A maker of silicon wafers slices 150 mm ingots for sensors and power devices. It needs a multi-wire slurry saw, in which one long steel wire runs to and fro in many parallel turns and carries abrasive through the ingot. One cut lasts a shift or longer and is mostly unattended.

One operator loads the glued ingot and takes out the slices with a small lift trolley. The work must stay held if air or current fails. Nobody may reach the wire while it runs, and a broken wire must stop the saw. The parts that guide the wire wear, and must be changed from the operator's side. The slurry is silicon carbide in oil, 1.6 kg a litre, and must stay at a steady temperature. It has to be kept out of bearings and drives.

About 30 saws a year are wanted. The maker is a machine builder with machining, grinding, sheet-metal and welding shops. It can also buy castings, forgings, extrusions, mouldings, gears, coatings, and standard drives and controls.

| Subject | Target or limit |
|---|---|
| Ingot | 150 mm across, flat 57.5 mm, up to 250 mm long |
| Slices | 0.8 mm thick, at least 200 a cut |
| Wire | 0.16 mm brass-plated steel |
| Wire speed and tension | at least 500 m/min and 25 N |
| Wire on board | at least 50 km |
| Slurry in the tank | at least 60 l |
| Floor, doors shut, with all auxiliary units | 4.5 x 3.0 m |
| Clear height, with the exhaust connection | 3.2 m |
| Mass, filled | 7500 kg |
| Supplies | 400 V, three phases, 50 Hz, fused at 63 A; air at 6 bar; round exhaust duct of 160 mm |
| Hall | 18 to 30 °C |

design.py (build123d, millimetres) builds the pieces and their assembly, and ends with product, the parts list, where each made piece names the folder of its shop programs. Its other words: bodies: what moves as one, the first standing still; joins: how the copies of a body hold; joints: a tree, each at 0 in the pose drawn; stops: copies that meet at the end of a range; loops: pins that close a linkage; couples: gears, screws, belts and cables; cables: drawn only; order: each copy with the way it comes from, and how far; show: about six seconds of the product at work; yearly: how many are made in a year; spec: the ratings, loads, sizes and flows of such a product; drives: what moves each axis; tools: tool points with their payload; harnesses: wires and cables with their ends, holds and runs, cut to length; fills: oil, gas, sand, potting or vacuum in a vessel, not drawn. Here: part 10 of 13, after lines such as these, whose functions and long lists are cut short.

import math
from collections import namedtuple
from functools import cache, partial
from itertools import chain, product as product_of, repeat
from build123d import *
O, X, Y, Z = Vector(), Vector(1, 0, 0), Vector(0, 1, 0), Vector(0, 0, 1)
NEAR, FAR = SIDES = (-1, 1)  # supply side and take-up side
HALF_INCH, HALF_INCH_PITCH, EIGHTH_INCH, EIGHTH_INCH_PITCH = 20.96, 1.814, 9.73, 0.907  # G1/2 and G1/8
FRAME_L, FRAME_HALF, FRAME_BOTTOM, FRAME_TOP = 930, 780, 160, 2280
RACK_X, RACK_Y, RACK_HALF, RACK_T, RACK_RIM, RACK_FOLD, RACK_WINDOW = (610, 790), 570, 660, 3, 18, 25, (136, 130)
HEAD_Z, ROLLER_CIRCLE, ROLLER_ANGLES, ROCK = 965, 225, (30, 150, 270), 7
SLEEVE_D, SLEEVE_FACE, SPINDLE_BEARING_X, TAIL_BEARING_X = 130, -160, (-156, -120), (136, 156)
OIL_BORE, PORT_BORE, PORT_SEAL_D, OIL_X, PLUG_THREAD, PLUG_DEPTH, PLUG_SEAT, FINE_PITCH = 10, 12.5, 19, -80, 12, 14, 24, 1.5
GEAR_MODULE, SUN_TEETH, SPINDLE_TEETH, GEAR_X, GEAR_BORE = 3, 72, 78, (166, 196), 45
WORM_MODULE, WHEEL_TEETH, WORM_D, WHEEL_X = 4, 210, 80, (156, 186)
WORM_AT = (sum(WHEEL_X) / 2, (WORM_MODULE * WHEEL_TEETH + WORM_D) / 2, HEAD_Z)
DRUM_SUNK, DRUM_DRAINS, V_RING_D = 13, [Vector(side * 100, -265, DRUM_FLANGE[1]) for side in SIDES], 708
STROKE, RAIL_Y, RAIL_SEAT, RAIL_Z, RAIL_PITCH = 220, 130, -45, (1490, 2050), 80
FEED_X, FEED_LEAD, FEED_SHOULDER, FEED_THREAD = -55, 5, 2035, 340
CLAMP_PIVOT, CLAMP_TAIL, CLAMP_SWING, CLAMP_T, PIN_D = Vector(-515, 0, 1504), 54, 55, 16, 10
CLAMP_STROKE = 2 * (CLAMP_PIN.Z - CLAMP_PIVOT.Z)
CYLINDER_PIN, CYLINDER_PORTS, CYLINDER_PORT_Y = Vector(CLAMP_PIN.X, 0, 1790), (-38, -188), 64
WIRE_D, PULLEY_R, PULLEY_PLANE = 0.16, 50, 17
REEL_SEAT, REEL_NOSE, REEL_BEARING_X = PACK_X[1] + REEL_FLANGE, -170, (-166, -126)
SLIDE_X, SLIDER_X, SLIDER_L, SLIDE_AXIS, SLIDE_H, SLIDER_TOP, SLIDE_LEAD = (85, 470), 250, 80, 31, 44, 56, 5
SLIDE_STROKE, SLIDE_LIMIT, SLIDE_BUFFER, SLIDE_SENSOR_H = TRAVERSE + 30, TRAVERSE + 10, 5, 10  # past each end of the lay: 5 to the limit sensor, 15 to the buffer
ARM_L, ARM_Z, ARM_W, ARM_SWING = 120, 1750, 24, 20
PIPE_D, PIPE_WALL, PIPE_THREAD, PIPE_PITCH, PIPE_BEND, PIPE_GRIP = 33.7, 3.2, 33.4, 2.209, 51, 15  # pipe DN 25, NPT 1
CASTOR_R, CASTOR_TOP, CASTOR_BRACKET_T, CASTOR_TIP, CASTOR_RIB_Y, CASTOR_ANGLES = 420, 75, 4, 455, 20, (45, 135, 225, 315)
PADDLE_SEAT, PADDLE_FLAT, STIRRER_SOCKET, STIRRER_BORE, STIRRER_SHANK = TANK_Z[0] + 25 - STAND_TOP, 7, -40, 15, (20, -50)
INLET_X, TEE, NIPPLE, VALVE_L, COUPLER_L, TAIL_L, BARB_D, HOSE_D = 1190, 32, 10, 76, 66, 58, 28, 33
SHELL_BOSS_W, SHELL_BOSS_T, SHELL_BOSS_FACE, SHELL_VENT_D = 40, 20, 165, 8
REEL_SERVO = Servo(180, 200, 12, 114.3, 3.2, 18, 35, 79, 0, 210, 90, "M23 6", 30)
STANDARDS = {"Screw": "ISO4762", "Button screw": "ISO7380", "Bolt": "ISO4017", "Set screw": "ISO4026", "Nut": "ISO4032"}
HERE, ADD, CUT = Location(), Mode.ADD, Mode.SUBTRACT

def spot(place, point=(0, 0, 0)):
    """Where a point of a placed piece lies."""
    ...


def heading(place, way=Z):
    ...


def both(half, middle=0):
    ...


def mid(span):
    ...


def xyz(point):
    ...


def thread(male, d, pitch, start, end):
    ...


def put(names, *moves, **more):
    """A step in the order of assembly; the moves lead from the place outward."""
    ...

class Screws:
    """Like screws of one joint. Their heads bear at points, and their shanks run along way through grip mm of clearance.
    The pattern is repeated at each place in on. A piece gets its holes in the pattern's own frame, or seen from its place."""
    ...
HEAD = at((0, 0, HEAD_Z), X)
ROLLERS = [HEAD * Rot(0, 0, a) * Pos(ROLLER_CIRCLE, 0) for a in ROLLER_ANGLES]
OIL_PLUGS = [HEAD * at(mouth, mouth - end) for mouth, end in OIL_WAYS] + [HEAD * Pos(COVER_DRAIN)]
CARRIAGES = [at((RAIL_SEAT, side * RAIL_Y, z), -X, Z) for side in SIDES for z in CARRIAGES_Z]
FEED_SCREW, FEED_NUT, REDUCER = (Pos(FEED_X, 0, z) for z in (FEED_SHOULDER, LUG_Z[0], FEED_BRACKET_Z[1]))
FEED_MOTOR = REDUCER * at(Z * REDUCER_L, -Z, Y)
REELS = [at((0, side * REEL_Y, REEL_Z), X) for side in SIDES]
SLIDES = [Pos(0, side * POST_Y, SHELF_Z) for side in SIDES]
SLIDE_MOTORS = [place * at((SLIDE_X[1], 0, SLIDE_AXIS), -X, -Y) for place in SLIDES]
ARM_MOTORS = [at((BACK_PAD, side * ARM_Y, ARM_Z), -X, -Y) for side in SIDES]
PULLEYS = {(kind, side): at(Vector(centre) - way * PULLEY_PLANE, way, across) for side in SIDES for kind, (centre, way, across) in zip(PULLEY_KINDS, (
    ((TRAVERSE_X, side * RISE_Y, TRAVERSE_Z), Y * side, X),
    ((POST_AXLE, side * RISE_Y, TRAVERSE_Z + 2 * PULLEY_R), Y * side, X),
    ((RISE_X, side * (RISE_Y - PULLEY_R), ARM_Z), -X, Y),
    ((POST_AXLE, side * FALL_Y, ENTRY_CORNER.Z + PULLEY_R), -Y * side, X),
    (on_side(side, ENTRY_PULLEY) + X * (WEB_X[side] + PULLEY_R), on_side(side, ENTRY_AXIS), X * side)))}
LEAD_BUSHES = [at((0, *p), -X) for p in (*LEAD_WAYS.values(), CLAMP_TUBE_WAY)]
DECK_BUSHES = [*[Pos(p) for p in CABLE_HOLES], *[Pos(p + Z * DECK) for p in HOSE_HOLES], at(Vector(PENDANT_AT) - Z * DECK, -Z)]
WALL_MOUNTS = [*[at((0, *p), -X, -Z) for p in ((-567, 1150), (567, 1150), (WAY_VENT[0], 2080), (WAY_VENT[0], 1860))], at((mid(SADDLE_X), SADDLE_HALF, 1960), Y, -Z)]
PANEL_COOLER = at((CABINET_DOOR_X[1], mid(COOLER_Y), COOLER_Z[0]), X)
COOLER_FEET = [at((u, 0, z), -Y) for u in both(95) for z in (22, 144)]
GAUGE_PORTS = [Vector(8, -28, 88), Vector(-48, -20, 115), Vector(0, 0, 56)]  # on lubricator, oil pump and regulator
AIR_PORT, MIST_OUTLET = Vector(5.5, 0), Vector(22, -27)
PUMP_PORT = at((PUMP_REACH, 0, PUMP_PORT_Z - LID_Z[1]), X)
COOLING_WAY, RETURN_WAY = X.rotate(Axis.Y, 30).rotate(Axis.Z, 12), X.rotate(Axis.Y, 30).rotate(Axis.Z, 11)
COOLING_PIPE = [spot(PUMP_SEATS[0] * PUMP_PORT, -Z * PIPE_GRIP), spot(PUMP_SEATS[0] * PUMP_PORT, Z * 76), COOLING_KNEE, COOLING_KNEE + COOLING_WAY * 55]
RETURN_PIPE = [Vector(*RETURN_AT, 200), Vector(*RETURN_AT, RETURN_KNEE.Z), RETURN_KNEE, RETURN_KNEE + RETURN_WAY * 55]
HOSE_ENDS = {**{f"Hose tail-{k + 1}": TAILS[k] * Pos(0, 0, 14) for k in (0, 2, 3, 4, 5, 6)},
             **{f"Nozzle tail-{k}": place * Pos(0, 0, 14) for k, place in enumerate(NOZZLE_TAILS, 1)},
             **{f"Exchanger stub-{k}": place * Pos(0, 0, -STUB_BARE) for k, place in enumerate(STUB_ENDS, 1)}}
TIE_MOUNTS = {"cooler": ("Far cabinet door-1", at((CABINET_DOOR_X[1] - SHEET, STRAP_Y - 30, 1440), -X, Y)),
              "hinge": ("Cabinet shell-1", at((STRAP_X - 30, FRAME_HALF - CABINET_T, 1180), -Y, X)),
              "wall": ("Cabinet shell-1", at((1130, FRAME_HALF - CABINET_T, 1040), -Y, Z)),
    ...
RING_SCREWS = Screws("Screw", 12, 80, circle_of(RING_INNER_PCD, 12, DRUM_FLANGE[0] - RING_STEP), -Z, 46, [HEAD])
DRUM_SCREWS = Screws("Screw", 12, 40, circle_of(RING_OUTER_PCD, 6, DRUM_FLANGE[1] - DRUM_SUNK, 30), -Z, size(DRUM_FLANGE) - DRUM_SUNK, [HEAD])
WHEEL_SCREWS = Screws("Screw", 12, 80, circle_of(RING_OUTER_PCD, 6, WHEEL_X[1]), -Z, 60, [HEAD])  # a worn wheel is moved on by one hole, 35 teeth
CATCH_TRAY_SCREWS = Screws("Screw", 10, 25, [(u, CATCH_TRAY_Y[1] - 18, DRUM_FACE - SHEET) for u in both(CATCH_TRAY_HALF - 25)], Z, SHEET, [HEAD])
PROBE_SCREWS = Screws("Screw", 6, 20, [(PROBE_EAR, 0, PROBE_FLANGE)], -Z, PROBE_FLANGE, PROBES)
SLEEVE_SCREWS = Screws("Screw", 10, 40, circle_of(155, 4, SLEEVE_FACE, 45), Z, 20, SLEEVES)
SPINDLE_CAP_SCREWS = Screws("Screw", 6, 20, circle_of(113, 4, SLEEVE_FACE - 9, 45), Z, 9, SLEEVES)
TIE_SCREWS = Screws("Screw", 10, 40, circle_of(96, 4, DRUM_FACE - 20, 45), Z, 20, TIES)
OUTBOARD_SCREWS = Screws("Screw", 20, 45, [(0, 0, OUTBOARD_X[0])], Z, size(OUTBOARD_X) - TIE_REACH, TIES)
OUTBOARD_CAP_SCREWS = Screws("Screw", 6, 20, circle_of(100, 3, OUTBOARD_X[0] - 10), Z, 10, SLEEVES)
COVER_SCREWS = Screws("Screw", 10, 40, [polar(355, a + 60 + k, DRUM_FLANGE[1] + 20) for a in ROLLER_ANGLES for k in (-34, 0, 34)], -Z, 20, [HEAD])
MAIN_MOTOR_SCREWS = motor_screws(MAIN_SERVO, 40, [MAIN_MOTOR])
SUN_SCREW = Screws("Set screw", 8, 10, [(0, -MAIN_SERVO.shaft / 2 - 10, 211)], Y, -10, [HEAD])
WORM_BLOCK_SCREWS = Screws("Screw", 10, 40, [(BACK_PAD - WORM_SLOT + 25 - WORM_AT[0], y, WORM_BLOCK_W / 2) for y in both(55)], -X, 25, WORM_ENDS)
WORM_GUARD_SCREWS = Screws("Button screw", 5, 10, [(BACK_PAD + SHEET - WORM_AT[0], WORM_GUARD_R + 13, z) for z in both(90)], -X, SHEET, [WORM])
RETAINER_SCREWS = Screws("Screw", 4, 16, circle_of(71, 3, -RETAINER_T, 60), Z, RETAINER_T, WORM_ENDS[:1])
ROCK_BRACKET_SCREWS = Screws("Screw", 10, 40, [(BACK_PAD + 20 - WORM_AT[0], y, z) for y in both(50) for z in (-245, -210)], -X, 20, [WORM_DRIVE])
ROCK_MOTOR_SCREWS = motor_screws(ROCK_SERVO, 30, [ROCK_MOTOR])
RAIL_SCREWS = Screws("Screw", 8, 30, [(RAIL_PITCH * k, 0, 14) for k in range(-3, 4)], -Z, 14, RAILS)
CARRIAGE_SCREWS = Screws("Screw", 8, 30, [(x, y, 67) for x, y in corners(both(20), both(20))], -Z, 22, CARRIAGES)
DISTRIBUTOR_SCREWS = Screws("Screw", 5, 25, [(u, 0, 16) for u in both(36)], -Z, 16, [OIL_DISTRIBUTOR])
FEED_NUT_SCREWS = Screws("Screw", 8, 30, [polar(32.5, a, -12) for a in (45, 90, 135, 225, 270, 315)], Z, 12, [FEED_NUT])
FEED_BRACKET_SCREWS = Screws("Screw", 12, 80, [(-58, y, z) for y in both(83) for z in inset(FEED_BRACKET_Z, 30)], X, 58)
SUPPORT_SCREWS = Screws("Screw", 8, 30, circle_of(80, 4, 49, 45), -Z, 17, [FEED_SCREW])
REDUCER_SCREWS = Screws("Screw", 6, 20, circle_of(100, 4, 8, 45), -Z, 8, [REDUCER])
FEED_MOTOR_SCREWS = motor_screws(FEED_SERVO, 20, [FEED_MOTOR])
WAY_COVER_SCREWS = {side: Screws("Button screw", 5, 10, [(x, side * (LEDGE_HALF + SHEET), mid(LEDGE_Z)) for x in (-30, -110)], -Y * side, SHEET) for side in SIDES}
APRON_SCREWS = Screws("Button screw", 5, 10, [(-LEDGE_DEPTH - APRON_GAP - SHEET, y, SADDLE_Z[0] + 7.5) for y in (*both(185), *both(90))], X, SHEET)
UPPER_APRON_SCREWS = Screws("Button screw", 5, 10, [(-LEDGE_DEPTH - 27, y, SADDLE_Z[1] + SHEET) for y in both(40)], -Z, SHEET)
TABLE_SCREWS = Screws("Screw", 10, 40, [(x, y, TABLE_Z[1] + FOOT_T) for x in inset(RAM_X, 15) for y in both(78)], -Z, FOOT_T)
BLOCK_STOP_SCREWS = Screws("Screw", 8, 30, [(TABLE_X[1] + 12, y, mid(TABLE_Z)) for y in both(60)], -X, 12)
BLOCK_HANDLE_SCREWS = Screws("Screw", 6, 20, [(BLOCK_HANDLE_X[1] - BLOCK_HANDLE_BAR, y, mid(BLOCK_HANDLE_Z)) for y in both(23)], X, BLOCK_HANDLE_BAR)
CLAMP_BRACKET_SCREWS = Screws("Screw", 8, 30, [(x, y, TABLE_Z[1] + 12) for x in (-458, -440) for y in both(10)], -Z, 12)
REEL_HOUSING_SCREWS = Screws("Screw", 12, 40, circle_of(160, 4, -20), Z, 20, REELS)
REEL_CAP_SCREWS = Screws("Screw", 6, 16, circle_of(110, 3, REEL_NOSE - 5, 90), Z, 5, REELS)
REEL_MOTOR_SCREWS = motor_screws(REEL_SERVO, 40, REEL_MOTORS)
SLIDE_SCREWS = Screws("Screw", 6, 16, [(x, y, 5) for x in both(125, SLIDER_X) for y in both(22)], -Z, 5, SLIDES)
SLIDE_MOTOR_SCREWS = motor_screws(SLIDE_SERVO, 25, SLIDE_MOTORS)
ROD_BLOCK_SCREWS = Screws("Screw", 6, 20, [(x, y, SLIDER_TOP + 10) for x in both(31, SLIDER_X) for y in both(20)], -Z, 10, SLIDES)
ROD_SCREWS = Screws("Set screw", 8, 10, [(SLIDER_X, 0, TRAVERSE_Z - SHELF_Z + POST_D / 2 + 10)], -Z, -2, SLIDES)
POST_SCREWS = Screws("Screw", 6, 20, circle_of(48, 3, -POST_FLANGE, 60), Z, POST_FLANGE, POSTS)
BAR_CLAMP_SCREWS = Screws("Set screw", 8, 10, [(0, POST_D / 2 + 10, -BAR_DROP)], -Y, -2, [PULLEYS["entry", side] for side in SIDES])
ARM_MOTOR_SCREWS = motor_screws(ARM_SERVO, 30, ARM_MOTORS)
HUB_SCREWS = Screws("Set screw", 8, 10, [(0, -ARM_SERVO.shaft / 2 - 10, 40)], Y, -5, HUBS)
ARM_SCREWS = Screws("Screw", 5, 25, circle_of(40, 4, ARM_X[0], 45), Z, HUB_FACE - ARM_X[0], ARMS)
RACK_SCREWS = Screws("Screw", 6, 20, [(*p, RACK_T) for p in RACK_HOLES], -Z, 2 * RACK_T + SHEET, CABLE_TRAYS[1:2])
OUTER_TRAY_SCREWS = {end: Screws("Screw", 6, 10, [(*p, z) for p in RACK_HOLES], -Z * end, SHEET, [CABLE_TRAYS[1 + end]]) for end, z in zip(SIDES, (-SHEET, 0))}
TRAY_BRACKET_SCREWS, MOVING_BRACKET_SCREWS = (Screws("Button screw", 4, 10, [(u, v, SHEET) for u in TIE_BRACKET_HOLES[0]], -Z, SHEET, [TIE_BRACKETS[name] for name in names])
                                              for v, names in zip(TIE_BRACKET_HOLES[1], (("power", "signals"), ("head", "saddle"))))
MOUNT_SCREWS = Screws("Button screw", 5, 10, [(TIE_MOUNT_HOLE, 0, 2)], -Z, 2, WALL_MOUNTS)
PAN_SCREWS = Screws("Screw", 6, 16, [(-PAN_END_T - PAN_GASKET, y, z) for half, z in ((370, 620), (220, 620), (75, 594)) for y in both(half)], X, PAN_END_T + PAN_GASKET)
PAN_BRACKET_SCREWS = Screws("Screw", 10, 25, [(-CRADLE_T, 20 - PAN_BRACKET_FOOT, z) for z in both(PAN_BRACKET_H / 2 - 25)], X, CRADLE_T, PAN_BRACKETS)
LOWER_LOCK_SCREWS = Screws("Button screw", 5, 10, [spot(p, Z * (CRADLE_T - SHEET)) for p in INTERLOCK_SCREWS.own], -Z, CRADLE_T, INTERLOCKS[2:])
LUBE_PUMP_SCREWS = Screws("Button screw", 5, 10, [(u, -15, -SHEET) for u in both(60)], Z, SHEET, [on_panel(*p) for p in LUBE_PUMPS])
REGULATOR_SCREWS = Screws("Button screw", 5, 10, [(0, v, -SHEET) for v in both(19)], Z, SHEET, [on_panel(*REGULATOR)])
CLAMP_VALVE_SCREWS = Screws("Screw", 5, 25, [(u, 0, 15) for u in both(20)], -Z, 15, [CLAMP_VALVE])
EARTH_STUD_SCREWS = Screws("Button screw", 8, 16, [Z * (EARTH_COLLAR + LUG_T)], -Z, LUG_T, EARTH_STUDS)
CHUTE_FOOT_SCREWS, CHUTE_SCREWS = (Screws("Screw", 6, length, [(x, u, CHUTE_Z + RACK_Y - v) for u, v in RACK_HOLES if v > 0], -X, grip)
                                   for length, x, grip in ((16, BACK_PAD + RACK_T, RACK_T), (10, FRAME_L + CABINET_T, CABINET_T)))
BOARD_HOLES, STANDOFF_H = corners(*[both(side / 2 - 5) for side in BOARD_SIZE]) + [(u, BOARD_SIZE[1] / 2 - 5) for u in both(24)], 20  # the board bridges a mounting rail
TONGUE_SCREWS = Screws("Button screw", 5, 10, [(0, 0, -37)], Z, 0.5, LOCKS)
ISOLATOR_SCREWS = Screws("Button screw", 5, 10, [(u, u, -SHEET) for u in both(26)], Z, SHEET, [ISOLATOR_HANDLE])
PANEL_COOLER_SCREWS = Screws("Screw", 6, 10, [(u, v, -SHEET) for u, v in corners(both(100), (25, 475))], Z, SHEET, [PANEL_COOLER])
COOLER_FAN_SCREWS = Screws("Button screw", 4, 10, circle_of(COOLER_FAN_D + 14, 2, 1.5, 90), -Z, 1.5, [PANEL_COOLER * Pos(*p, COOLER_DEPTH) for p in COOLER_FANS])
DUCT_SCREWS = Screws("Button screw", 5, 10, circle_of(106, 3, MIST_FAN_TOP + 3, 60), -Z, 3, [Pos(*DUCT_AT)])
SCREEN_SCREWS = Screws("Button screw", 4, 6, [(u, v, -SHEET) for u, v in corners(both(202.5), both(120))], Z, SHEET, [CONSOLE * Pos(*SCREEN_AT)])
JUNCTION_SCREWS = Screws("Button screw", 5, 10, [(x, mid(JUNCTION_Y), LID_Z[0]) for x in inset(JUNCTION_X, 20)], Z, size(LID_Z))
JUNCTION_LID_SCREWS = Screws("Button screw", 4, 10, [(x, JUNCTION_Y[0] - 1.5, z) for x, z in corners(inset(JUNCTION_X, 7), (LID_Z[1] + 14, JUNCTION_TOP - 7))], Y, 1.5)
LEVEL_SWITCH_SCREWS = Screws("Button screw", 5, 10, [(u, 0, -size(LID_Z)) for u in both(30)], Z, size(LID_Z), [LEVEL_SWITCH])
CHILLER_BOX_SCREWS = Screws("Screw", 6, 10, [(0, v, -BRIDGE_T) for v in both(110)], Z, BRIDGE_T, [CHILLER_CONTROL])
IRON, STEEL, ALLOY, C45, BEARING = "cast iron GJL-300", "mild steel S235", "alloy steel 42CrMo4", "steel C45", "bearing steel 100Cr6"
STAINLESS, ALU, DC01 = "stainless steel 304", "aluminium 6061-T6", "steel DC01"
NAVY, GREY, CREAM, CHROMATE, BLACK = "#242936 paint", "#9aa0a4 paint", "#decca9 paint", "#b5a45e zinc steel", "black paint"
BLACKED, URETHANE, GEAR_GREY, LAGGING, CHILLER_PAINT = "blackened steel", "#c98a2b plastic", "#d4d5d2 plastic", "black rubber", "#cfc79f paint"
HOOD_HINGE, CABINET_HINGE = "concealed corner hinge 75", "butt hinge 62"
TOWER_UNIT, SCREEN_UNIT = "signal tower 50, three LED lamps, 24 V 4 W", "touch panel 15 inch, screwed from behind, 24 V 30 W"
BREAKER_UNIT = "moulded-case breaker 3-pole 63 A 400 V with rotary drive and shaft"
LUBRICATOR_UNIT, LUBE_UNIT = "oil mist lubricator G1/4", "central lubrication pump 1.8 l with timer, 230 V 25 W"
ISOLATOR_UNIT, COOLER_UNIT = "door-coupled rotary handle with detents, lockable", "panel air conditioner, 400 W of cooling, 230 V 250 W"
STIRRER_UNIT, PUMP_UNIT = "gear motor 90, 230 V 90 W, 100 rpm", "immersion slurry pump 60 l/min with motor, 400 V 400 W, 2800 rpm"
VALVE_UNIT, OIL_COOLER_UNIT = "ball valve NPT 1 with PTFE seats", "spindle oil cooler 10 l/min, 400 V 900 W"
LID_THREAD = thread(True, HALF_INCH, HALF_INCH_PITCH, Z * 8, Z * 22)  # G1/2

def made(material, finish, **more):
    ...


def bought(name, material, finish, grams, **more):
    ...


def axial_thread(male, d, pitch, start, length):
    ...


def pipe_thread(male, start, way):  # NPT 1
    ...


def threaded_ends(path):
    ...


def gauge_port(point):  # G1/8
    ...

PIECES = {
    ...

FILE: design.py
    "Lubricator cap": bought(LUBRICATOR_UNIT, "PA6", "red plastic", 8),
    "Lube pump": bought(LUBE_UNIT, ALU, "#6d6a62 paint", 2200, threads=[*LUBE_PUMP_SCREWS.threads(), gauge_port(GAUGE_PORTS[1])]),
    "Lube reservoir": bought(LUBE_UNIT, "PA6", "#a8922e plastic", 240),
    "Regulator": bought("air regulator G1/4, 0 to 8 bar", ALU, "#8d8a80 paint", 260, threads=[*REGULATOR_SCREWS.threads(), gauge_port(GAUGE_PORTS[2]), gauge_port(AIR_PORT + Z * 10), thread(True, 30, 1.5, (0, 24, 28), (0, 32, 28))]),
    "Regulator knob": bought("air regulator G1/4, 0 to 8 bar", "PA6", "black plastic", 60, threads=[thread(False, 30, 1.5, (0, 24, 28), (0, 33, 28))]),
    "Air manifold": bought("branching module G1/8 with three push-in outlets 8 and pressure switch, 1 to 10 bar, 24 V", "brass C360", "nickel", 155, threads=[axial_thread(True, EIGHTH_INCH, EIGHTH_INCH_PITCH, 0, -8)]),
    "Gauge case": bought("pressure gauge 40, G1/8 back entry", STAINLESS, "stainless steel", 55, threads=[thread(True, EIGHTH_INCH, EIGHTH_INCH_PITCH, O, -Z * 8)]),
    "Gauge dial": bought("pressure gauge 40, G1/8 back entry", ALU, "white paint", 4),
    # Electrical cabinet
    "Cabinet shell": made(DC01, CREAM),
    "Cabinet floor": made(DC01, CREAM),
    "Cabinet top": made(DC01, CREAM),
    "Lock bar": made(STEEL, CREAM),
    "Hinge strip": made(STEEL, CREAM),
    "Leaf strip": made(STEEL, CREAM),
    "Plate rail": made(STEEL, CREAM),
    "Cable chute": made("galvanised steel DX51D", "zinc steel"),
    "Port patch": bought("self-adhesive blanking patch 76 x 40", "rubber EPDM", "black rubber", 5),
    "Near cabinet door": made(DC01, CREAM),
    "Far cabinet door": made(DC01, CREAM),
    "Cabinet gasket": bought("self-adhesive EPDM foam strip 12 x 4.5, 5.1 m", "foam", LAGGING, 40),
    "Earth stud": bought("earthing weld stud 18 x 18, tapped M8", STEEL, "copper", 30, threads=EARTH_STUD_SCREWS.threads()),
    "Rating plate": bought("self-adhesive rating plate 80 x 68", ALU, "#27508f paint", 14),
    "Cabinet hinge leaf": bought(CABINET_HINGE, STAINLESS, "stainless steel", 40),
    "Cabinet hinge flap": bought(CABINET_HINGE, STAINLESS, "stainless steel", 26),
    "Lock housing": bought("quarter-turn lock M22", "zinc", "chrome", 60, threads=[thread(True, 22, 1.5, O, -Z * 32)]),
    "Lock spindle": bought("quarter-turn lock M22", "zinc", "chrome", 28, threads=TONGUE_SCREWS.threads()),
    "Lock tongue": bought("lock tongue 45", STEEL, "zinc steel", 32),
    "Side socket": bought("panel data socket M22, RJ45 on both sides, with cap", "brass C360", "nickel", 70, threads=[thread(True, 22, 1.5, O, -Z * 20)]),
    "Panel nut": bought("panel nut M22 x 1.5", "brass C360", "nickel", 10, threads=[thread(False, 22, 1.5, O, -Z * 5)]),
    "Isolator base": bought(ISOLATOR_UNIT, "PA6-GF30", "black plastic", 120, threads=ISOLATOR_SCREWS.threads()),
    "Isolator handle": bought(ISOLATOR_UNIT, "PA6-GF30", "black plastic", 50),
    "Main breaker": bought(BREAKER_UNIT, "PA6-GF30 V0", "dark grey plastic", 1100),
    "Breaker shaft": bought(BREAKER_UNIT, STEEL, "zinc steel", 320),
    "Door tab": made(STEEL, CREAM),
    "Panel cooler": bought(COOLER_UNIT, DC01, "#c4c0b2 paint", 13000, threads=PANEL_COOLER_SCREWS.threads() + COOLER_FAN_SCREWS.threads(PANEL_COOLER, 2) + [thread(False, 6, 1, spot(p), spot(p, -Z * 12)) for p in COOLER_FEET]),
    "Cooler filter": bought(COOLER_UNIT, "PP", "#26241f plastic", 30),
    "Cooler fan": bought(COOLER_UNIT, "PBT-GF30", "black plastic", 300),
    "Cooler foot": bought("rubber foot 25 x 22, stud M6", "rubber NR", "black rubber", 18, threads=[thread(True, 6, 1, O, -Z * 10)]),
    "Cable way grommet": bought("rubber grommet 84", "rubber NBR", "black rubber", 16),
    "Drive plate": made("galvanised steel DX51D", "zinc steel"),
    "Control plate": made("galvanised steel DX51D", "zinc steel"),
    "Main amplifier": bought("servo drive 7.5 kW, 400 V, 26 A, 170 x 330 x 230", "PC-ABS V0", GEAR_GREY, 9000),
    "Reel amplifier": bought("servo drive 5 kW, 400 V, 17 A, 135 x 290 x 230", "PC-ABS V0", GEAR_GREY, 5500),
    "Arm amplifier": bought("servo drive 2 kW, 400 V, 8.4 A, 80 x 180 x 180", "PC-ABS V0", GEAR_GREY, 2300),
    "Small amplifier": bought("servo drive 0.75 kW, 230 V, 55 x 168 x 170", "PC-ABS V0", GEAR_GREY, 1300),
    "Inverter": bought("frequency inverter 0.75 kW, 400 V, 2.3 A, 105 x 143 x 158", "PC-ABS V0", "dark grey plastic", 1300),
    "Transformer": bought("control transformer 400 V to 230 V, 2 kVA", "electrical steel M400-50A", "dark grey paint", 21000),
    "Din rail": bought("mounting rail 35 x 7.5, 600 long", STEEL, "zinc steel", 204),
    "Trunk": bought("slotted wiring duct 60 x 80, 600 long", "PVC", "grey plastic", 260),
    "Trunk lid": bought("lid for wiring duct 60, 600 long", "PVC", "grey plastic", 95),
    "Terminal row": bought("rail terminals with bridges and earth feet: 7 of 35 mm2 and 21 of 4 mm2", "PA6 V0", "grey plastic", 760),
    "Breaker": bought("circuit breaker 3-pole 400 V", "PA6 V0", GEAR_GREY, 204),
    "Contactor": bought("contactor 3-pole 65 A, coil 24 V DC", "PA6 V0", "dark grey plastic", 556),
    "Power supply": bought("rail power supply 24 V 20 A 480 W with five electronically fused outputs", ALU, "aluminium", 1500),
    "Controller": bought("PLC with motion bus, 30 in, 26 out, 4 analogue in, 24 V", "PC-ABS V0", "dark grey plastic", 900),
    "Safety relay": bought("modular two-channel safety relay with off-delay for two stop buttons and four guard locks, coded plugs, 24 V", "PA6 V0", "yellow plastic", 950),
    "End stop": bought("end clamp for mounting rail 35", "PA6 V0", "grey plastic", 12),
    "Wire board": made("FR4", "green plastic"),
    "Standoff": bought("hexagon standoff M3 x 20, male and female", "brass C360", "nickel", 4, threads=[thread(True, 3, 0.5, O, -Z * 6), thread(False, 3, 0.5, Z * STANDOFF_H, Z * (STANDOFF_H - 6))]),
    # Top of the frame and pendant
    "Top box": made(DC01, CHROMATE),
    "Top box back": made(DC01, CHROMATE),
    "Top box end": made(DC01, CHROMATE),
    "Low cover": made(DC01, CHROMATE),
    "Braking resistor": bought("braking resistor 40 ohm 500 W with thermal switch", ALU, "aluminium", 2000),
    "Mist fan": bought("mist extractor 300 m3/h, 400 V 200 W", DC01, "#1558a8 paint", 16000, threads=DUCT_SCREWS.threads(HERE)),
    "Exhaust duct": bought("round duct 160 with reducer and branch 80", "galvanised steel DX51D", "zinc steel", 1500),
    "Suction duct": bought("flexible aluminium duct 80, 500 long", "aluminium 3003-H14", "aluminium", 120),
    "Pressure duct": bought("flexible aluminium duct 80, 360 long", "aluminium 3003-H14", "#55565a paint", 90),
    "Duct clip": bought("worm drive hose clip 80", STAINLESS, "stainless steel", 45),
    "Top gland": bought("cable gland M40 x 1.5", "PA6", "black plastic", 60, threads=[thread(True, 40, 1.5, O, -Z * 12)]),
    "Pendant pivot": made(STEEL, NAVY),
    "Pendant arm": made(STEEL, CREAM),
    "Pivot pin": bought("grooved pin 16 x 70, ISO 8740", C45, "steel", 110),
    "Pendant flange": made(STEEL, CREAM),
    "Console": made(DC01, CREAM),
    "Console back": made(DC01, CREAM),
    "Touch panel": bought(SCREEN_UNIT, ALU, "dark grey paint", 4725, threads=SCREEN_SCREWS.threads()),
    "Touch screen": bought(SCREEN_UNIT, "glass", "#16222e plastic", 275),
    "Stop button": bought("emergency stop button 22 mm, 2 NC, M12 plug, 24 V", "PA6", "red plastic", 70, threads=[thread(True, 22, 1.5, O, -Z * 45)]),
    "Push button": bought("lit push button 22 mm, 24 V", "PA6", "green plastic", 45, threads=[thread(True, 22, 1.5, O, -Z * 45)]),
    # Slurry tank
    "Spill tray": made(STAINLESS, "stainless steel"),
    "Tank shell": made(STAINLESS, "stainless steel"),
    "Tank bottom": made(STAINLESS, "stainless steel"),
    "Tank rim": made(STAINLESS, "stainless steel"),
    "Lid gasket": made("rubber NBR", "black rubber"),
    "Tank lagging": bought("self-adhesive foam pad 445 x 213 x 6", "foam", LAGGING, 50),
    "Castor bracket": made(STAINLESS, "stainless steel"),
    "Castor rib": made(STAINLESS, "stainless steel"),
    "Castor fork": bought("swivel castor 50, stem M10", STEEL, "zinc steel", 180, threads=[thread(True, 10, 1.5, (CASTOR_R, 0, CASTOR_TOP), (CASTOR_R, 0, CASTOR_TOP + 18))]),
    "Castor wheel": bought("swivel castor 50, stem M10", "PA6", "dark grey plastic", 45),

    "Locking nut": bought("flange nut with locking insert, DIN 6926 M10, A2", STAINLESS, "stainless steel", 14, threads=[axial_thread(False, 10, 1.5, 0, 12)]),
    "Tank handle": made(STAINLESS, "stainless steel"),
    "Tank lid": made(STAINLESS, "stainless steel"),
    "Lid handle": made(STAINLESS, "stainless steel"),
    "Hatch coaming": made(STAINLESS, "stainless steel"),
    "Hatch cover": made(STAINLESS, "stainless steel"),
    "Hatch handle": made(STAINLESS, "stainless steel"),
    "Lid socket": bought("weld socket G1/2", STAINLESS, "stainless steel", 60, threads=[thread(False, HALF_INCH, HALF_INCH_PITCH, O, Z * 22)]),
    "Slurry probe": bought("Pt100 probe with head, G1/2", STAINLESS, "aluminium", 320, threads=[LID_THREAD]),
    "Lid plug": bought("screw plug G1/2", STAINLESS, "stainless steel", 75, threads=[LID_THREAD]),
    "Level gauge": bought("float level gauge G1/2 with reed contacts", "PA6", "#2e2622 plastic", 260, threads=[LID_THREAD]),
    "Gauge guard": made(STAINLESS, "stainless steel"),
    "Gauge guard top": made(STAINLESS, "stainless steel"),
    "Level switch": bought("level switch terminal box 24 V", "PA6-GF30", "#55524c plastic", 140, threads=LEVEL_SWITCH_SCREWS.threads()),
    "Junction box": bought("terminal box 220 x 120 x 52, 400 V", DC01, "#d9d5c6 paint", 1100, threads=JUNCTION_SCREWS.threads() + JUNCTION_LID_SCREWS.threads()),
    "Junction lid": bought("lid with gasket for a box 220 x 120", DC01, "#d9d5c6 paint", 350),
    "Breather": made(STAINLESS, "stainless steel"),
    "Tank inlet": made(STAINLESS, "stainless steel"),
    "Stirrer foot": made(STAINLESS, "stainless steel"),
    "Stirrer stand": made(STAINLESS, "stainless steel"),
    "Stirrer plate": made(STAINLESS, "stainless steel"),
    "Stirrer motor": bought(STIRRER_UNIT, ALU, "#41444b paint", 4300),
    "Stirrer motor shaft": bought(STIRRER_UNIT, C45, "steel", 120),
    "Stirrer shaft": made(STAINLESS, "stainless steel", threads=[axial_thread(True, 10, 1.5, PADDLE_SEAT - 18, 13)]),
    "Stirrer paddle": made(STAINLESS, "stainless steel"),
    "Slurry pump": bought(PUMP_UNIT, "cast iron", "#a3a3a0 paint", 11000, threads=[pipe_thread(False, spot(PUMP_PORT), -X)]),
    "Pump rotor": bought(PUMP_UNIT, STAINLESS, "steel", 950),
    "Cooling pipe": made(STAINLESS, "stainless steel", threads=threaded_ends(COOLING_PIPE)),
    "Return pipe": made(STAINLESS, "stainless steel", threads=[pipe_thread(True, RETURN_PIPE[-1], -RETURN_WAY)]),
    "Long pipe wrap": bought("foam lagging tape, 6 m", "foam", "#6b655f plastic", 40),
    "Short pipe wrap": bought("foam lagging tape, 1.5 m", "foam", "#6b655f plastic", 10),
    "Bypass pipe": made(STAINLESS, "stainless steel", threads=[axial_thread(True, PIPE_THREAD, PIPE_PITCH, -PIPE_GRIP, PIPE_GRIP - 4)]),
    "Bypass grommet": bought("rubber grommet 22 x 14, for 4 mm", "rubber NBR", "#8d8a82 plastic", 4),
    "Pipe tee": bought("pipe tee NPT 1", STAINLESS, "stainless steel", 300, threads=[pipe_thread(False, way * TEE, -way) for way in (Z, -Z, X)]),
    "Pipe nipple": bought("hexagon nipple NPT 1", STAINLESS, "stainless steel", 130, threads=[pipe_thread(True, O, -Z), pipe_thread(True, Z * NIPPLE, Z)]),
    "Quick coupler": bought("quick coupling NPT 1", STAINLESS, "stainless steel", 520, threads=[pipe_thread(False, O, Z), pipe_thread(True, Z * COUPLER_L, Z)]),
    "Hose tail": bought("hose tail NPT 1 x 25", STAINLESS, "stainless steel", 190, threads=[pipe_thread(True, O, -Z)]),
    "Hose clip": bought("worm drive hose clip 25 to 40", STAINLESS, "stainless steel", 25),
    "Valve body": bought(VALVE_UNIT, STAINLESS, "stainless steel", 480, threads=[pipe_thread(False, O, Z), pipe_thread(False, Z * VALVE_L, -Z)]),
    "Valve ball": bought(VALVE_UNIT, STAINLESS, "stainless steel", 130),
    "Valve lever": bought(VALVE_UNIT, STAINLESS, "#4fc878 plastic", 55),
    # Water chiller, heat exchanger and oil cooler
    "Sump": made(STAINLESS, CHILLER_PAINT),
    "Sump rim": made(STAINLESS, CHILLER_PAINT),
    "Drain cock": bought("fill and drain cock DN 15 with weld end and cap", STAINLESS, "stainless steel", 240),
    "Sump lid": made(STEEL, CHILLER_PAINT),
    "Riser lid": made(STEEL, CHILLER_PAINT),
    "Chiller post": made(STEEL, CHILLER_PAINT),
    "Chiller shelf": made(STEEL, CHILLER_PAINT),
    "Chiller front": made(DC01, CHILLER_PAINT),
    "Chiller back": made(DC01, CHILLER_PAINT),
    "Intake panel": made(DC01, CHILLER_PAINT),
    "Chiller side": made(DC01, CHILLER_PAINT),
    "Service cover": made(DC01, CHILLER_PAINT),
    "Switch box bridge": made(DC01, CHILLER_PAINT),
    "Chiller top": made(DC01, CHILLER_PAINT),
    "Filter rail": made(DC01, CHILLER_PAINT),
    "Air filter": bought("air filter panel 552 x 623 x 5", "PP", "#16140f plastic", 300),
    "Condensing unit": bought("refrigeration condensing unit 400 V, 4 kW at 10 C", STEEL, BLACK, 42000),
    "Water pump": bought("self-priming water pump 25 l/min, 400 V 250 W", "cast iron", "#2c5f8a paint", 8000),
    "Evaporator": bought("brazed plate heat exchanger 111 x 310, 30 plates, on a foot, with expansion valve and water sensor", STAINLESS, "stainless steel", 5500),
    "Pipe plate": made(STAINLESS, CHILLER_PAINT),
    "Riser collar": made(STAINLESS, "stainless steel"),
    "Chiller control": bought("chiller switch box with thermostat, two contactors and overload relays, 400 V", DC01, "#d4d5d2 paint", 6500, threads=CHILLER_BOX_SCREWS.threads()),
    "Suction riser": made(STAINLESS, "stainless steel"),
    "Return riser": made(STAINLESS, "stainless steel"),
    "Suction lagging": bought("foam lagging tape, 9 m", "foam", LAGGING, 50),
    "Return lagging": bought("foam lagging tape, 7 m", "foam", LAGGING, 40),
    "Water elbow": made(STAINLESS, "stainless steel"),
    "Elbow lagging": bought("foam lagging tape, 12 m", "foam", LAGGING, 65),
    "Exchanger shell": made(STAINLESS, "stainless steel"),
    "Shell boss": made(STAINLESS, CHILLER_PAINT, threads=[axial_thread(False, PLUG_THREAD, FINE_PITCH, SHELL_BOSS_FACE, -20)]),
    "Shell plug": bought("screw plug DIN910 M12x1.5, stainless, with sealing ring", STAINLESS, CHILLER_PAINT, 22, threads=[thread(True, PLUG_THREAD, FINE_PITCH, O, -Z * 12)]),
    "Shell lagging": bought("foam lagging band 870 x 900 x 11", "foam", LAGGING, 600),
    "Exchanger tube": made(STAINLESS, "stainless steel"),
    "Baffle": made(STAINLESS, "stainless steel"),
    "Tube plate": made(STAINLESS, "stainless steel"),
    "Cover seal": {"bought": "ORING 250x5", "material": "rubber NBR"},
    "Exchanger cover": made(STAINLESS, "stainless steel"),
    "Exchanger stub": made(STAINLESS, "stainless steel"),
    "Stub lagging": bought("foam lagging tape, 10 m", "foam", LAGGING, 55),
    "Bracket plate": made(STAINLESS, CHILLER_PAINT),
    "Bracket web": made(STAINLESS, CHILLER_PAINT),
    "Oil cooler": bought(OIL_COOLER_UNIT, DC01, "#8f8b88 paint", 59000),
    "Oil cooler grille": bought(OIL_COOLER_UNIT, DC01, "#2a2a2a paint", 500),
    # What carries and holds the wiring
    "Long cable chute": made("galvanised steel DX51D", "zinc steel"),
    "Tie arm": made(DC01, "zinc steel"),
    "Tie bracket": made(STAINLESS, "stainless steel"),
    "Cable shelf": made("galvanised steel DX51D", "zinc steel"),
    "Tie mount": bought("cable tie mount 28 x 36, self-adhesive, with a screw hole", "PA6", "white plastic", 2),
    "Cable gland": bought("snap-in cable gland 20 for cables of 6 to 12", "PA6", "black plastic", 12),
    "Panel socket": bought("oil-tight panel socket M17, 7 poles, 630 V 14 A, with a choice of keyways, body M22 x 1.5", "brass C360", "nickel", 70, threads=[thread(True, 22, 1.5, O, -Z * 20)]),
    "Busbar": bought("insulated comb busbar, 3 phases, 21 pins, 400 V 80 A, with feed terminals 35 mm2", "PA6 V0", GEAR_GREY, 280),
    "Sensor terminals": bought("31 four-level sensor terminals 1.5 mm2 with bridges", "PA6 V0", "grey plastic", 600),
    # Screws and nuts
    **{name: {"bought": f"{STANDARDS[name.split(' M')[0]]} M{name.split(' M')[1]}"} for name in Screws.stock},
}
for name in Screws.stock:
    PIECES[name]["finish"] = BLACKED if name in ("Button screw M4x6", "Button screw M8x30", "Bolt M12x50") else "zinc steel"
for name, piece in PIECES.items():
    if "bought" not in piece:
        piece["folder"] = name.lower().replace(" ", "_")


# ---------------------------------------------------------------- What moves, what holds, and the order of assembly

BODIES, JOINS, JOINTS, STOPS, COUPLES, DRIVES, ORDER = {"frame": []}, [], [], [], [], [], []
HOOD_DOOR_STEPS, CLOSING = [], []  # the steps of doors and lids, which wait until the wiring behind them is laid
SCREWED_MOUNTS = [f"Tie mount-{len(TIE_MOUNTS) + k + 1}" for k in range(len(WALL_MOUNTS))]
HANDS = {NEAR: "near", FAR: "far"}


def nth(k, *kinds):
    """Copy k of each kind."""
    return [f"{kind}-{k}" for kind in kinds]


def first(*kinds):
    return nth(1, *kinds)


def several(kind, count, after=0):
    return [f"{kind}-{after + k + 1}" for k in range(count)]


def join(how, base, names):
    JOINS.extend([name, base, how] for name in names)


def moving(name, kind, on, point, axis, names, **more):
    """A body, and the joint of the same name that carries it."""
    BODIES[name] = names
    JOINTS.append({"name": name, "type": kind, "on": on, "moves": name, "at": xyz(point), "axis": xyz(axis), **more})


def follows(joint, drive, ratio, between, **more):
    COUPLES.append({"follows": joint, "drive": drive, "ratio": ratio, "between": between, **more})


def driven(joint, by, rated, peak, speed, **more):
    DRIVES.append({"joint": joint, "by": by, "rated": rated, "peak": peak, "speed": speed, **more})


def motor(name, k=1):
    return nth(k, f"{name} motor case", f"{name} motor shaft")


def group(name, steps, *moves, **more):
    """Steps that are done aside, and the moves that bring the group in."""
    return [{"group": name, "steps": steps}, put(f"@{name}", *moves, **more)]


def mount_steps(*bases):
    """Sticks the tie mounts to those pieces."""
    return [put(f"Tie mount-{k}", heading(place) * 30) for k, (base, place) in enumerate(TIE_MOUNTS.values(), 1) if base in bases]


def one_by_one(names, *moves, **more):
    return [put(name, *moves, **more) for name in names]


def clipped(barb):
    """The clip of the slurry hose on a barb, and its step."""
    clip = f"Hose clip-{list(HOSE_ENDS).index(barb) + 1}"
    join("clamp", barb, [clip])
    return put(clip, heading(HOSE_ENDS[barb]) * 45)


# Frame
REAR = X * (FRAME_L + 200)  # in through the rear windows
ORDER += [put(several("Machine mount", 4)), put("Frame-1", Z * 200), put(several("Mount nut", 4), Z * 40), put(several("Eye bolt", 4), Z * 60),
          put(several("Deck bush", 5), Z * 25), put("Deck bush-6", -Z * 25), put(SCREWED_MOUNTS[:4], -X * 20), *MOUNT_SCREWS.steps(0, 1, 2, 3)]
join("press", "Frame-1", [*several("Deck bush", len(DECK_BUSHES)), *several("Lead bush", len(LEAD_BUSHES))])

# Rocking head
ROCK_RATIO, ROLLER_RATIO = -WHEEL_TEETH, -SUN_TEETH / SPINDLE_TEETH
moving("head", "hinge", "frame", spot(HEAD), X, [
    *first("Slewing outer ring", "Drum", "Worm wheel", "Gear cover", "Main motor case", "Outboard plate", "Bow sensor"), "Panel socket-5", *several("Tie bar", 2), "Tie bracket-3", *MOVING_BRACKET_SCREWS.names(0),
    *first("Drum V-ring", "Catch tray"), *several("Break bar", 2), *several("Grease nipple", 3), *DRUM_SCREWS.names(), *CATCH_TRAY_SCREWS.names(), *PROBE_SCREWS.names(),
    *several("Front sleeve seal", 3), *several("Sleeve seal", 3), *several("Oil plug", 5), *several("Port seal", 2), *several("Oil nipple", 2), "Mist lance-1",
    *[name for kind in ("Spindle sleeve", "Spindle cap", "Spindle bearing outer", "Tail bearing outer", "Outboard bearing outer", "Outboard cap") for name in several(kind, 3)], *several("Hub seal", 3, 2),
    *[name for screws in (WHEEL_SCREWS, SLEEVE_SCREWS, SPINDLE_CAP_SCREWS, TIE_SCREWS, OUTBOARD_SCREWS, OUTBOARD_CAP_SCREWS, COVER_SCREWS, MAIN_MOTOR_SCREWS) for name in screws.names()],
], range=both(ROCK))
moving("worm", "hinge", "frame", WORM_AT, Z, [*first("Worm", "Rock coupling", "Rock motor shaft", "Worm lock nut"), *several("Worm bearing inner", 2)])
moving("wire drive", "hinge", "head", (mid(GEAR_X), 0, HEAD_Z), X, [*first("Main motor shaft", "Sun gear"), *SUN_SCREW.names()])
follows("worm", "head", ROCK_RATIO, first("Worm", "Worm wheel"))
driven("head", motor("Rock"), 750, 2250, 57)  # the worm passes on half of the motor's power
driven("wire drive", motor("Main"), 47.75, 119, 9000)
join("press", "Frame-1", ["Drum seal-1"])
join("press", "Drum-1", ["Drum V-ring-1"])  # it is stretched on
join("clamp", "Rock coupling-1", first("Worm", "Rock motor shaft"))
ORDER += [put("Drum seal-1", -X * 200), put(first("Slewing inner ring", "Slewing outer ring"), REAR), *RING_SCREWS.steps(),
          *group("plugged drum", [put("Drum-1"), *[put(f"Oil plug-{k}", heading(p) * 50) for k, p in enumerate(OIL_PLUGS[:4], 1)]], REAR),
          *DRUM_SCREWS.steps(further=DRUM_SUNK), put("Worm wheel-1", REAR), *WHEEL_SCREWS.steps(), put("Drum V-ring-1", -X * 200)]
for row, place in enumerate(ROLLERS):
    k = row + 1
    moving(f"roller {k}", "hinge", "head", spot(place, Z * mid(SPINDLE_BEARING_X)), X, [
        *nth(k, "Spindle", "Spindle bearing inner", "Spindle lock nut", "Tail bearing inner", "Parallel key", "Spindle gear", "Lock nut",
             "Roller core", "Roller coat", "Arbor", "Draw bolt", "Outboard bearing inner"), f"Lock nut-{k + 3}"])
    follows(f"roller {k}", "wire drive", ROLLER_RATIO, [f"Spindle gear-{k}", "Sun gear-1"])
    join("overmould", f"Roller core-{k}", [f"Roller coat-{k}"])
    join("press", f"Spindle-{k}", nth(k, "Spindle bearing inner", "Tail bearing inner"))
    join("press", f"Arbor-{k}", [f"Outboard bearing inner-{k}"])
    join("press", "Outboard plate-1", [f"Hub seal-{k + 2}"])
    join("press", f"Spindle sleeve-{k}", nth(k, "Front sleeve seal", "Sleeve seal"))  # they are stretched into their grooves
    ORDER += [*group(f"spindle {k}", [
        put(f"Spindle-{k}"), put(f"Spindle cap-{k}", X * 400), put(nth(k, "Spindle bearing inner", "Spindle bearing outer"), X * 380),
        put(f"Spindle lock nut-{k}", X * 340), put(f"Spindle sleeve-{k}", X * 380), *SPINDLE_CAP_SCREWS.steps(row),
        put(nth(k, "Tail bearing inner", "Tail bearing outer"), X * 80), *one_by_one(nth(k, "Front sleeve seal", "Sleeve seal"), X * 350)], -X * 380),
        *SLEEVE_SCREWS.steps(row), put(f"Parallel key-{k}", heading(place, X) * 12), put(f"Spindle gear-{k}", REAR), put(f"Lock nut-{k}", REAR)]
join("press", "Worm-1", several("Worm bearing inner", 2))
join("rests", "Frame-1", ["Oil tray-1"])
ORDER += [
    # The three leads are laid through the drum's open core holes, drawn through the cover as it goes on, and soldered to their socket.
    put(["Bow sensor-1", *several("Break bar", 2)], -X * 330), *PROBE_SCREWS.steps(),
    *group("main drive", [put("Gear cover-1"), put(motor("Main"), X * 130), *MAIN_MOTOR_SCREWS.steps(), put("Sun gear-1", -X * 100), put(SUN_SCREW.names(), -Z * 100, -X * 100),
                          put([*several("Oil nipple", 2), "Oil plug-5"], X * 20), put("Mist lance-1", X * 110), put(several("Port seal", 2), -X * 10)], REAR),
    *COVER_SCREWS.steps(), put("Panel socket-5", X * 90), put("Tie bracket-3", X * 60), *MOVING_BRACKET_SCREWS.steps(0),
    *group("worm shaft", [put("Worm-1"), put("Worm retainer-1", Z * 90), put(first("Worm bearing inner", "Worm bearing outer"), Z * 80), put("Worm lock nut-1", Z * 60),
                          put(nth(2, "Worm bearing inner", "Worm bearing outer"), -Z * 80), *[put(f"Worm block-{k}", -Z * end * 80) for k, end in enumerate(SIDES, 1)],
                          *RETAINER_SCREWS.steps(singly=True), put("Rock coupling-1", Z * 40)], Y * 9.5, X * 6, Y * 20, REAR),
    *WORM_BLOCK_SCREWS.steps(), *group("worm guard", [put("Worm guard-1"), put("Position sensor-3", X * 30), put("Sensor nut-3", -X * 30), put("Sensor nut-4", X * 80)], REAR),
    *WORM_GUARD_SCREWS.steps(further=150), put("Mist nozzle-1", X * 10),
    *group("rock motor", [put("Rock motor bracket-1"), put(motor("Rock"), Z * 60), *ROCK_MOTOR_SCREWS.steps()], Z * 80, X * 300, -Z * 250, REAR), *ROCK_BRACKET_SCREWS.steps(),
    put("Oil tray-1", Z * 25, Y * 900),
    put(several("Tie bar", 2), -X * 380), *TIE_SCREWS.steps(),
    put("Catch tray-1", -X * 420), put(CATCH_TRAY_SCREWS.names(), -X * 28, Z * 35)]

# Feed and work clamp
FEED_REDUCTION = 20
moving("feed", "slide", "frame", spot(CARRIAGES[0]), Z, [
    *first("Saddle", "Oil distributor", "Feed nut", "Table", "Block stop", "Clamp bracket", "Way apron", "Upper apron"), *several("Feed carriage", 4), *several("Clamp pin", 2),
    "Tie bracket-4", *MOVING_BRACKET_SCREWS.names(1), SCREWED_MOUNTS[4], *MOUNT_SCREWS.names(4),
    *[name for screws in (CARRIAGE_SCREWS, DISTRIBUTOR_SCREWS, FEED_NUT_SCREWS, APRON_SCREWS, UPPER_APRON_SCREWS, TABLE_SCREWS, BLOCK_STOP_SCREWS, CLAMP_BRACKET_SCREWS) for name in screws.names()]], range=[-STROKE, 0])
moving("feed screw", "hinge", "frame", spot(FEED_SCREW, Z * 30), Z, first("Feed screw", "Screw support rings", "Feed coupling", "Reducer output"))
moving("feed rotor", "hinge", "frame", spot(FEED_MOTOR), Z, first("Reducer input", "Feed motor shaft"))
moving("clamp", "hinge", "feed", CLAMP_PIVOT, Y, ["Clamp arm-1"], range=[0, CLAMP_SWING])
moving("clamp cylinder", "hinge", "feed", CYLINDER_PIN, Y, ["Clamp cylinder-1"], range=both(2))
moving("clamp rod", "slide", "clamp cylinder", CYLINDER_PIN - Z * 150, -Z, first("Clamp rod", "Dowel pin"), range=[0, CLAMP_STROKE])
follows("feed screw", "feed", -360 / FEED_LEAD, first("Feed screw", "Feed nut"), unit=True)
follows("feed rotor", "feed screw", FEED_REDUCTION, first("Reducer input", "Reducer output"), unit=True)
driven("feed", motor("Feed"), 7000, 14000, 12.5, brake=True)  # the drive limits the torque to what the ball screw bears
driven("clamp", first("Clamp cylinder", "Clamp rod"), 44, 67, 90)  # 5 bar shut the arm with 67, and open it against the spring with at least 44; without air or current the spring keeps it shut
STOPS += [{"joint": "feed", "at": end, "between": ["Saddle-1", buffer]} for end, buffer in zip((-STROKE, 0), several("Feed buffer", 2))]
join("clamp", "Feed coupling-1", first("Feed screw", "Reducer output"))
join("clamp", "Reducer input-1", ["Feed motor shaft-1"])
for pin, ears in (("Clamp pin-1", "Clamp bracket-1"), ("Clamp pin-2", "Saddle-1"), ("Dowel pin-1", "Clamp rod-1")):
    join("press", ears, [pin])
ORDER += [
    put(several("Feed rail", 2), -X * 120), *RAIL_SCREWS.steps(), *one_by_one(several("Feed carriage", 4), Z * 330),
    put(several("Position sensor", 2), X * 100), put(several("Sensor nut", 2), -X * 20), put("Feed stop-1", Z * 20), put("Feed buffer-1", Z * 12), put("Way cover-1", -X * 150),
    *[step for screws in WAY_COVER_SCREWS.values() for step in screws.steps()],
    *group("saddle", [put("Saddle-1"), put("Oil distributor-1", X * 90), *DISTRIBUTOR_SCREWS.steps(), put(first("Feed screw", "Feed nut"), -Z * 700), *FEED_NUT_SCREWS.steps(),
                      put("Way apron-1", -Z * 300), *APRON_SCREWS.steps(singly=True), put("Table-1", -Z * 20), *TABLE_SCREWS.steps(),
                      put("Block stop-1", X * 20), *BLOCK_STOP_SCREWS.steps(),
                      *group("glued work", [put("Mounting block-1"), put("Block handle-1", -X * 20), *BLOCK_HANDLE_SCREWS.steps(), put("Beam-1", -Z * 10), put("Ingot-1", -Z * 10)], -X * 300),
                      put("Clamp bracket-1", -X * 90), *CLAMP_BRACKET_SCREWS.steps(),
                      put(first("Clamp cylinder", "Clamp rod"), Z * 8, -X * 120), put("Clamp pin-2", Y * 50), put("Clamp arm-1", -X * 90),
                      put(first("Clamp pin", "Dowel pin"), Y * 50), put(SCREWED_MOUNTS[4], Y * 20), *MOUNT_SCREWS.steps(4)], -X * 600), *CARRIAGE_SCREWS.steps(),
    *group("feed bracket", [put("Feed bracket-1"), put(first("Screw support", "Screw support rings"), Z * 36, -X * 120), *SUPPORT_SCREWS.steps(further=10), put("Feed buffer-2", -Z * 12)], Z * 260),
    *FEED_BRACKET_SCREWS.steps(), put("Feed coupling-1", Z * 190), put(first("Reducer case", "Reducer output", "Reducer input"), Z * 130), *REDUCER_SCREWS.steps(singly=True),
    put(motor("Feed"), Z * 40), *FEED_MOTOR_SCREWS.steps(), put("Upper apron-1", -X * 600), *UPPER_APRON_SCREWS.steps(),
    put("Tie bracket-4", Y * 20), *MOVING_BRACKET_SCREWS.steps(1), put("Clamp valve-1", REAR), *CLAMP_VALVE_SCREWS.steps(further=15)]

# Reels, traversers, tension arms and pulleys
PULLEY_NUMBER = {key: k for k, key in enumerate(PULLEYS, 1)}


def pulley_axle(kind, side):
    return nth(PULLEY_NUMBER[kind, side], "Pulley spacer", "Pulley bearing inner", "Shoulder screw")


for row, side in enumerate(SIDES):
    k, hand, out = row + 1, HANDS[side], Y * side * 400
    moving(f"{hand} reel", "hinge", "frame", spot(REELS[row], Z * mid(REEL_BEARING_X)), X, [
        *nth(k, "Reel spindle", "Reel bearing inner", "Reel lock nut", "Reel coupling", "Reel motor shaft", "Turntable", "Reel", "Wire pack", "Reel cone", "Reel spring"),
        f"Parallel key-{k + 3}", f"Dowel pin-{k + 1}", f"Lock nut-{k + 6}"])
    moving(f"{hand} traverser", "slide", "frame", spot(SLIDES[row], (SLIDER_X, 0, SLIDE_AXIS)), X, [
        *nth(k, "Slider", "Rod block", "Traverse rod"), *ROD_BLOCK_SCREWS.names(row), *ROD_SCREWS.names(row), *pulley_axle("traverse", side)], range=both(SLIDE_STROKE / 2))
    moving(f"{hand} slide screw", "hinge", "frame", spot(SLIDE_MOTORS[row]), X, nth(k, "Slide screw", "Slide motor shaft"))
    moving(f"{hand} arm", "hinge", "frame", spot(ARM_MOTORS[row]), X, [
        *nth(k, "Arm motor shaft", "Arm hub", "Tension arm"), *HUB_SCREWS.names(row), *ARM_SCREWS.names(row), *pulley_axle("arm", side)], range=both(ARM_SWING))
    follows(f"{hand} slide screw", f"{hand} traverser", -360 / SLIDE_LEAD, nth(k, "Slide screw", "Slider"), unit=True)
    driven(f"{hand} reel", motor("Reel", k), 24, 71, 10500)  # 4.4 kW at the speed of an empty reel
    driven(f"{hand} traverser", motor("Slide", k), 700, 2100, 250)
    driven(f"{hand} arm", motor("Arm", k), 9.55, 28.6, 720)  # 30 N in the wire and the arm's weight take 7.6 N m
    STOPS += [{"joint": f"{hand} traverser", "at": end, "between": nth(k, "Slider", "Slide body")} for end in both(SLIDE_STROKE / 2)]
    STOPS += [{"joint": f"{hand} arm", "at": end, "between": [f"Tension arm-{k}", stop]} for end, stop in zip(both(ARM_SWING), several("Arm stop", 2, 2 * row))]
    join("clamp", f"Reel coupling-{k}", nth(k, "Reel spindle", "Reel motor shaft"))
    join("clamp", f"Slide screw-{k}", [f"Slide motor shaft-{k}"])
    join("linked", f"Reel-{k}", [f"Wire pack-{k}"])
    join("press", "Frame-1", nth(k, "Rod wiper", "Hub seal"))
    join("press", f"Reel cap-{k}", [f"Reel seal-{k}"])
    join("press", f"Reel spindle-{k}", nth(k, "Reel bearing inner", "Turntable"))
    join("press", f"Turntable-{k}", [f"Dowel pin-{k + 1}"])
    ORDER += [
        *group(f"{hand} reel spindle", [put(f"Reel spindle-{k}"), put(nth(k, "Reel bearing inner", "Reel bearing outer"), X * 140), put(f"Reel lock nut-{k}", X * 100),
                                        put(f"Reel housing-{k}", X * 140), *group(f"{hand} reel cap", [put(f"Reel cap-{k}"), put(f"Reel seal-{k}", X * 20)], -X * 310),
                                        *REEL_CAP_SCREWS.steps(row, singly=True)], -X * 650), *REEL_HOUSING_SCREWS.steps(row, singly=True),
        # The coupling is clamped on the motor first; its other screw is then reached through the housing's key hole.
        *group(f"{hand} reel motor", [put(motor("Reel", k)), put(f"Reel coupling-{k}", -X * 70)], X * 280, out), *REEL_MOTOR_SCREWS.steps(row, further=REEL_SERVO.body),
        put(f"Parallel key-{k + 3}", Y * 12), *group(f"{hand} turntable", [put(f"Turntable-{k}"), put(f"Dowel pin-{k + 1}", -X * 30)], -X * 450),
        *group(f"{hand} full reel", [put(f"Reel-{k}"), put(f"Wire pack-{k}", in_place="wound")], -X * 450), *one_by_one(nth(k, "Reel cone", "Reel spring"), -X * 60), put(f"Lock nut-{k + 6}", -X * 20),
        *group(f"{hand} slide", [put(nth(k, "Slide body", "Slider", "Slide screw")), put(motor("Slide", k), X * 40), *SLIDE_MOTOR_SCREWS.steps(row),
                                 put(f"Rod block-{k}", Z * 20), *ROD_BLOCK_SCREWS.steps(row)], Z * 50, X * 60, out),
        *SLIDE_SCREWS.steps(row, further=130), put(f"Rod wiper-{k}", -X * 20), put(f"Traverse rod-{k}", -X * 280), *ROD_SCREWS.steps(row),
        put([f"Pulley post-{k}", f"Pulley post-{k + 2}", f"Guide bar-{k}"], -X * 40), *POST_SCREWS.steps(row, row + 2),
        put(f"Bar clamp-{k}", -X * 330), *BAR_CLAMP_SCREWS.steps(row), *group(f"{hand} tension sensor", [put(f"Tension sensor-{k}"), put(f"Locking nut-{k + 5}", Y * side * 30)], -Y * side * 24),
        *group(f"{hand} arm motor", [put(motor("Arm", k)), put(f"Arm hub-{k}", -X * 50), *HUB_SCREWS.steps(row)], REAR), *ARM_MOTOR_SCREWS.steps(row),
        put(f"Hub seal-{k}", -X * 60), put(several("Arm stop", 2, 2 * row), -X * 30), put(several("Stop screw", 2, 2 * row), -X * 70),
        put(f"Tension arm-{k}", -X * 40), *ARM_SCREWS.steps(row)]
for (kind, side), k in reversed(PULLEY_NUMBER.items()):
    hand, way = HANDS[side], heading(PULLEYS[kind, side])
    carrier = {"traverse": f"{hand} traverser", "arm": f"{hand} arm"}.get(kind, "frame")
    moving(f"{hand} {kind} pulley", "hinge", carrier, spot(PULLEYS[kind, side], Z * PULLEY_PLANE), way, nth(k, "Pulley hub", "Pulley rim", "Pulley bearing outer"))
    join("overmould", f"Pulley hub-{k}", [f"Pulley rim-{k}"])
    join("stake", f"Pulley hub-{k}", [f"Pulley bearing outer-{k}"])
    ORDER += [put(f"Pulley spacer-{k}", way * 20), *group(f"pulley {k}", [put(f"Pulley hub-{k}"), put(f"Pulley rim-{k}", in_place="poured"),
              put(nth(k, "Pulley bearing inner", "Pulley bearing outer"), way * 20)], way * 15), put(f"Shoulder screw-{k}", way * 45)]

# Cable rack
TRAY_STEPS = [[put(f"Cable tray-{k + 1}"), put(several("Tie arm", 2, 2 * k), -X * 20)] for k in range(3)]
for k in range(3):
    join("weld", f"Cable tray-{k + 1}", several("Tie arm", 2, 2 * k))
ORDER += [*group("lower rack", [*TRAY_STEPS[0], put(several("Long cable chute", 2), Z * 20), *OUTER_TRAY_SCREWS[-1].steps()], Z * 10, REAR),
          *group("middle tray", [*TRAY_STEPS[1], put("Tie bracket-1", X * 20), *TRAY_BRACKET_SCREWS.steps(0)], Z * (RACK_FOLD + 5), REAR),
          *[put(f"Cable chute-{k}", Z * 20, Y * side * 300) for k, side in enumerate(SIDES, 1)], *RACK_SCREWS.steps(),
          *group("top tray", [*TRAY_STEPS[2], put("Tie bracket-2", X * 20), *TRAY_BRACKET_SCREWS.steps(1)], Z * 10, REAR),
          *OUTER_TRAY_SCREWS[1].steps(), put("Cable chute-3", REAR), *CHUTE_FOOT_SCREWS.steps(), *mount_steps("Frame-1")]

# Wet room
join("weld", "Pan trough-1", first("Pan front", "Pan back"))
join("weld", "Pan back-1", ["Pan spigot-1"])
join("glue", "Pan back-1", ["Pan gasket-1"])
join("weld", "Pan cradle-1", several("Pan bracket", 2))
join("clamp", "Drain hose-1", several("Drain clip", 2))
join("press", "Drain hose-1", first("Pan spigot", "Tank inlet"))  # it is pushed on by hand, and its clips make it tight
ORDER += [*group("pan stand", [put("Pan cradle-1"), put(several("Pan bracket", 2), X * 20), *[put(nth(k, "Interlock", "Interlock bolt"), -Z * 20) for k in (3, 4)],
                               *LOWER_LOCK_SCREWS.steps()], -X * 700), *PAN_BRACKET_SCREWS.steps(),
          *group("pan", [put("Pan trough-1"), put("Pan front-1", -X * 10), put("Pan back-1", X * 10), put("Pan spigot-1", X * 10), put("Pan gasket-1", X * 130)], -X * 750),
          *PAN_SCREWS.steps(singly=True, further=565),
          *group("drain", [put("Drain hose-1"), put("Drain clip-1", -X * 30), put("Drain clip-2", X * 30)], REAR)]
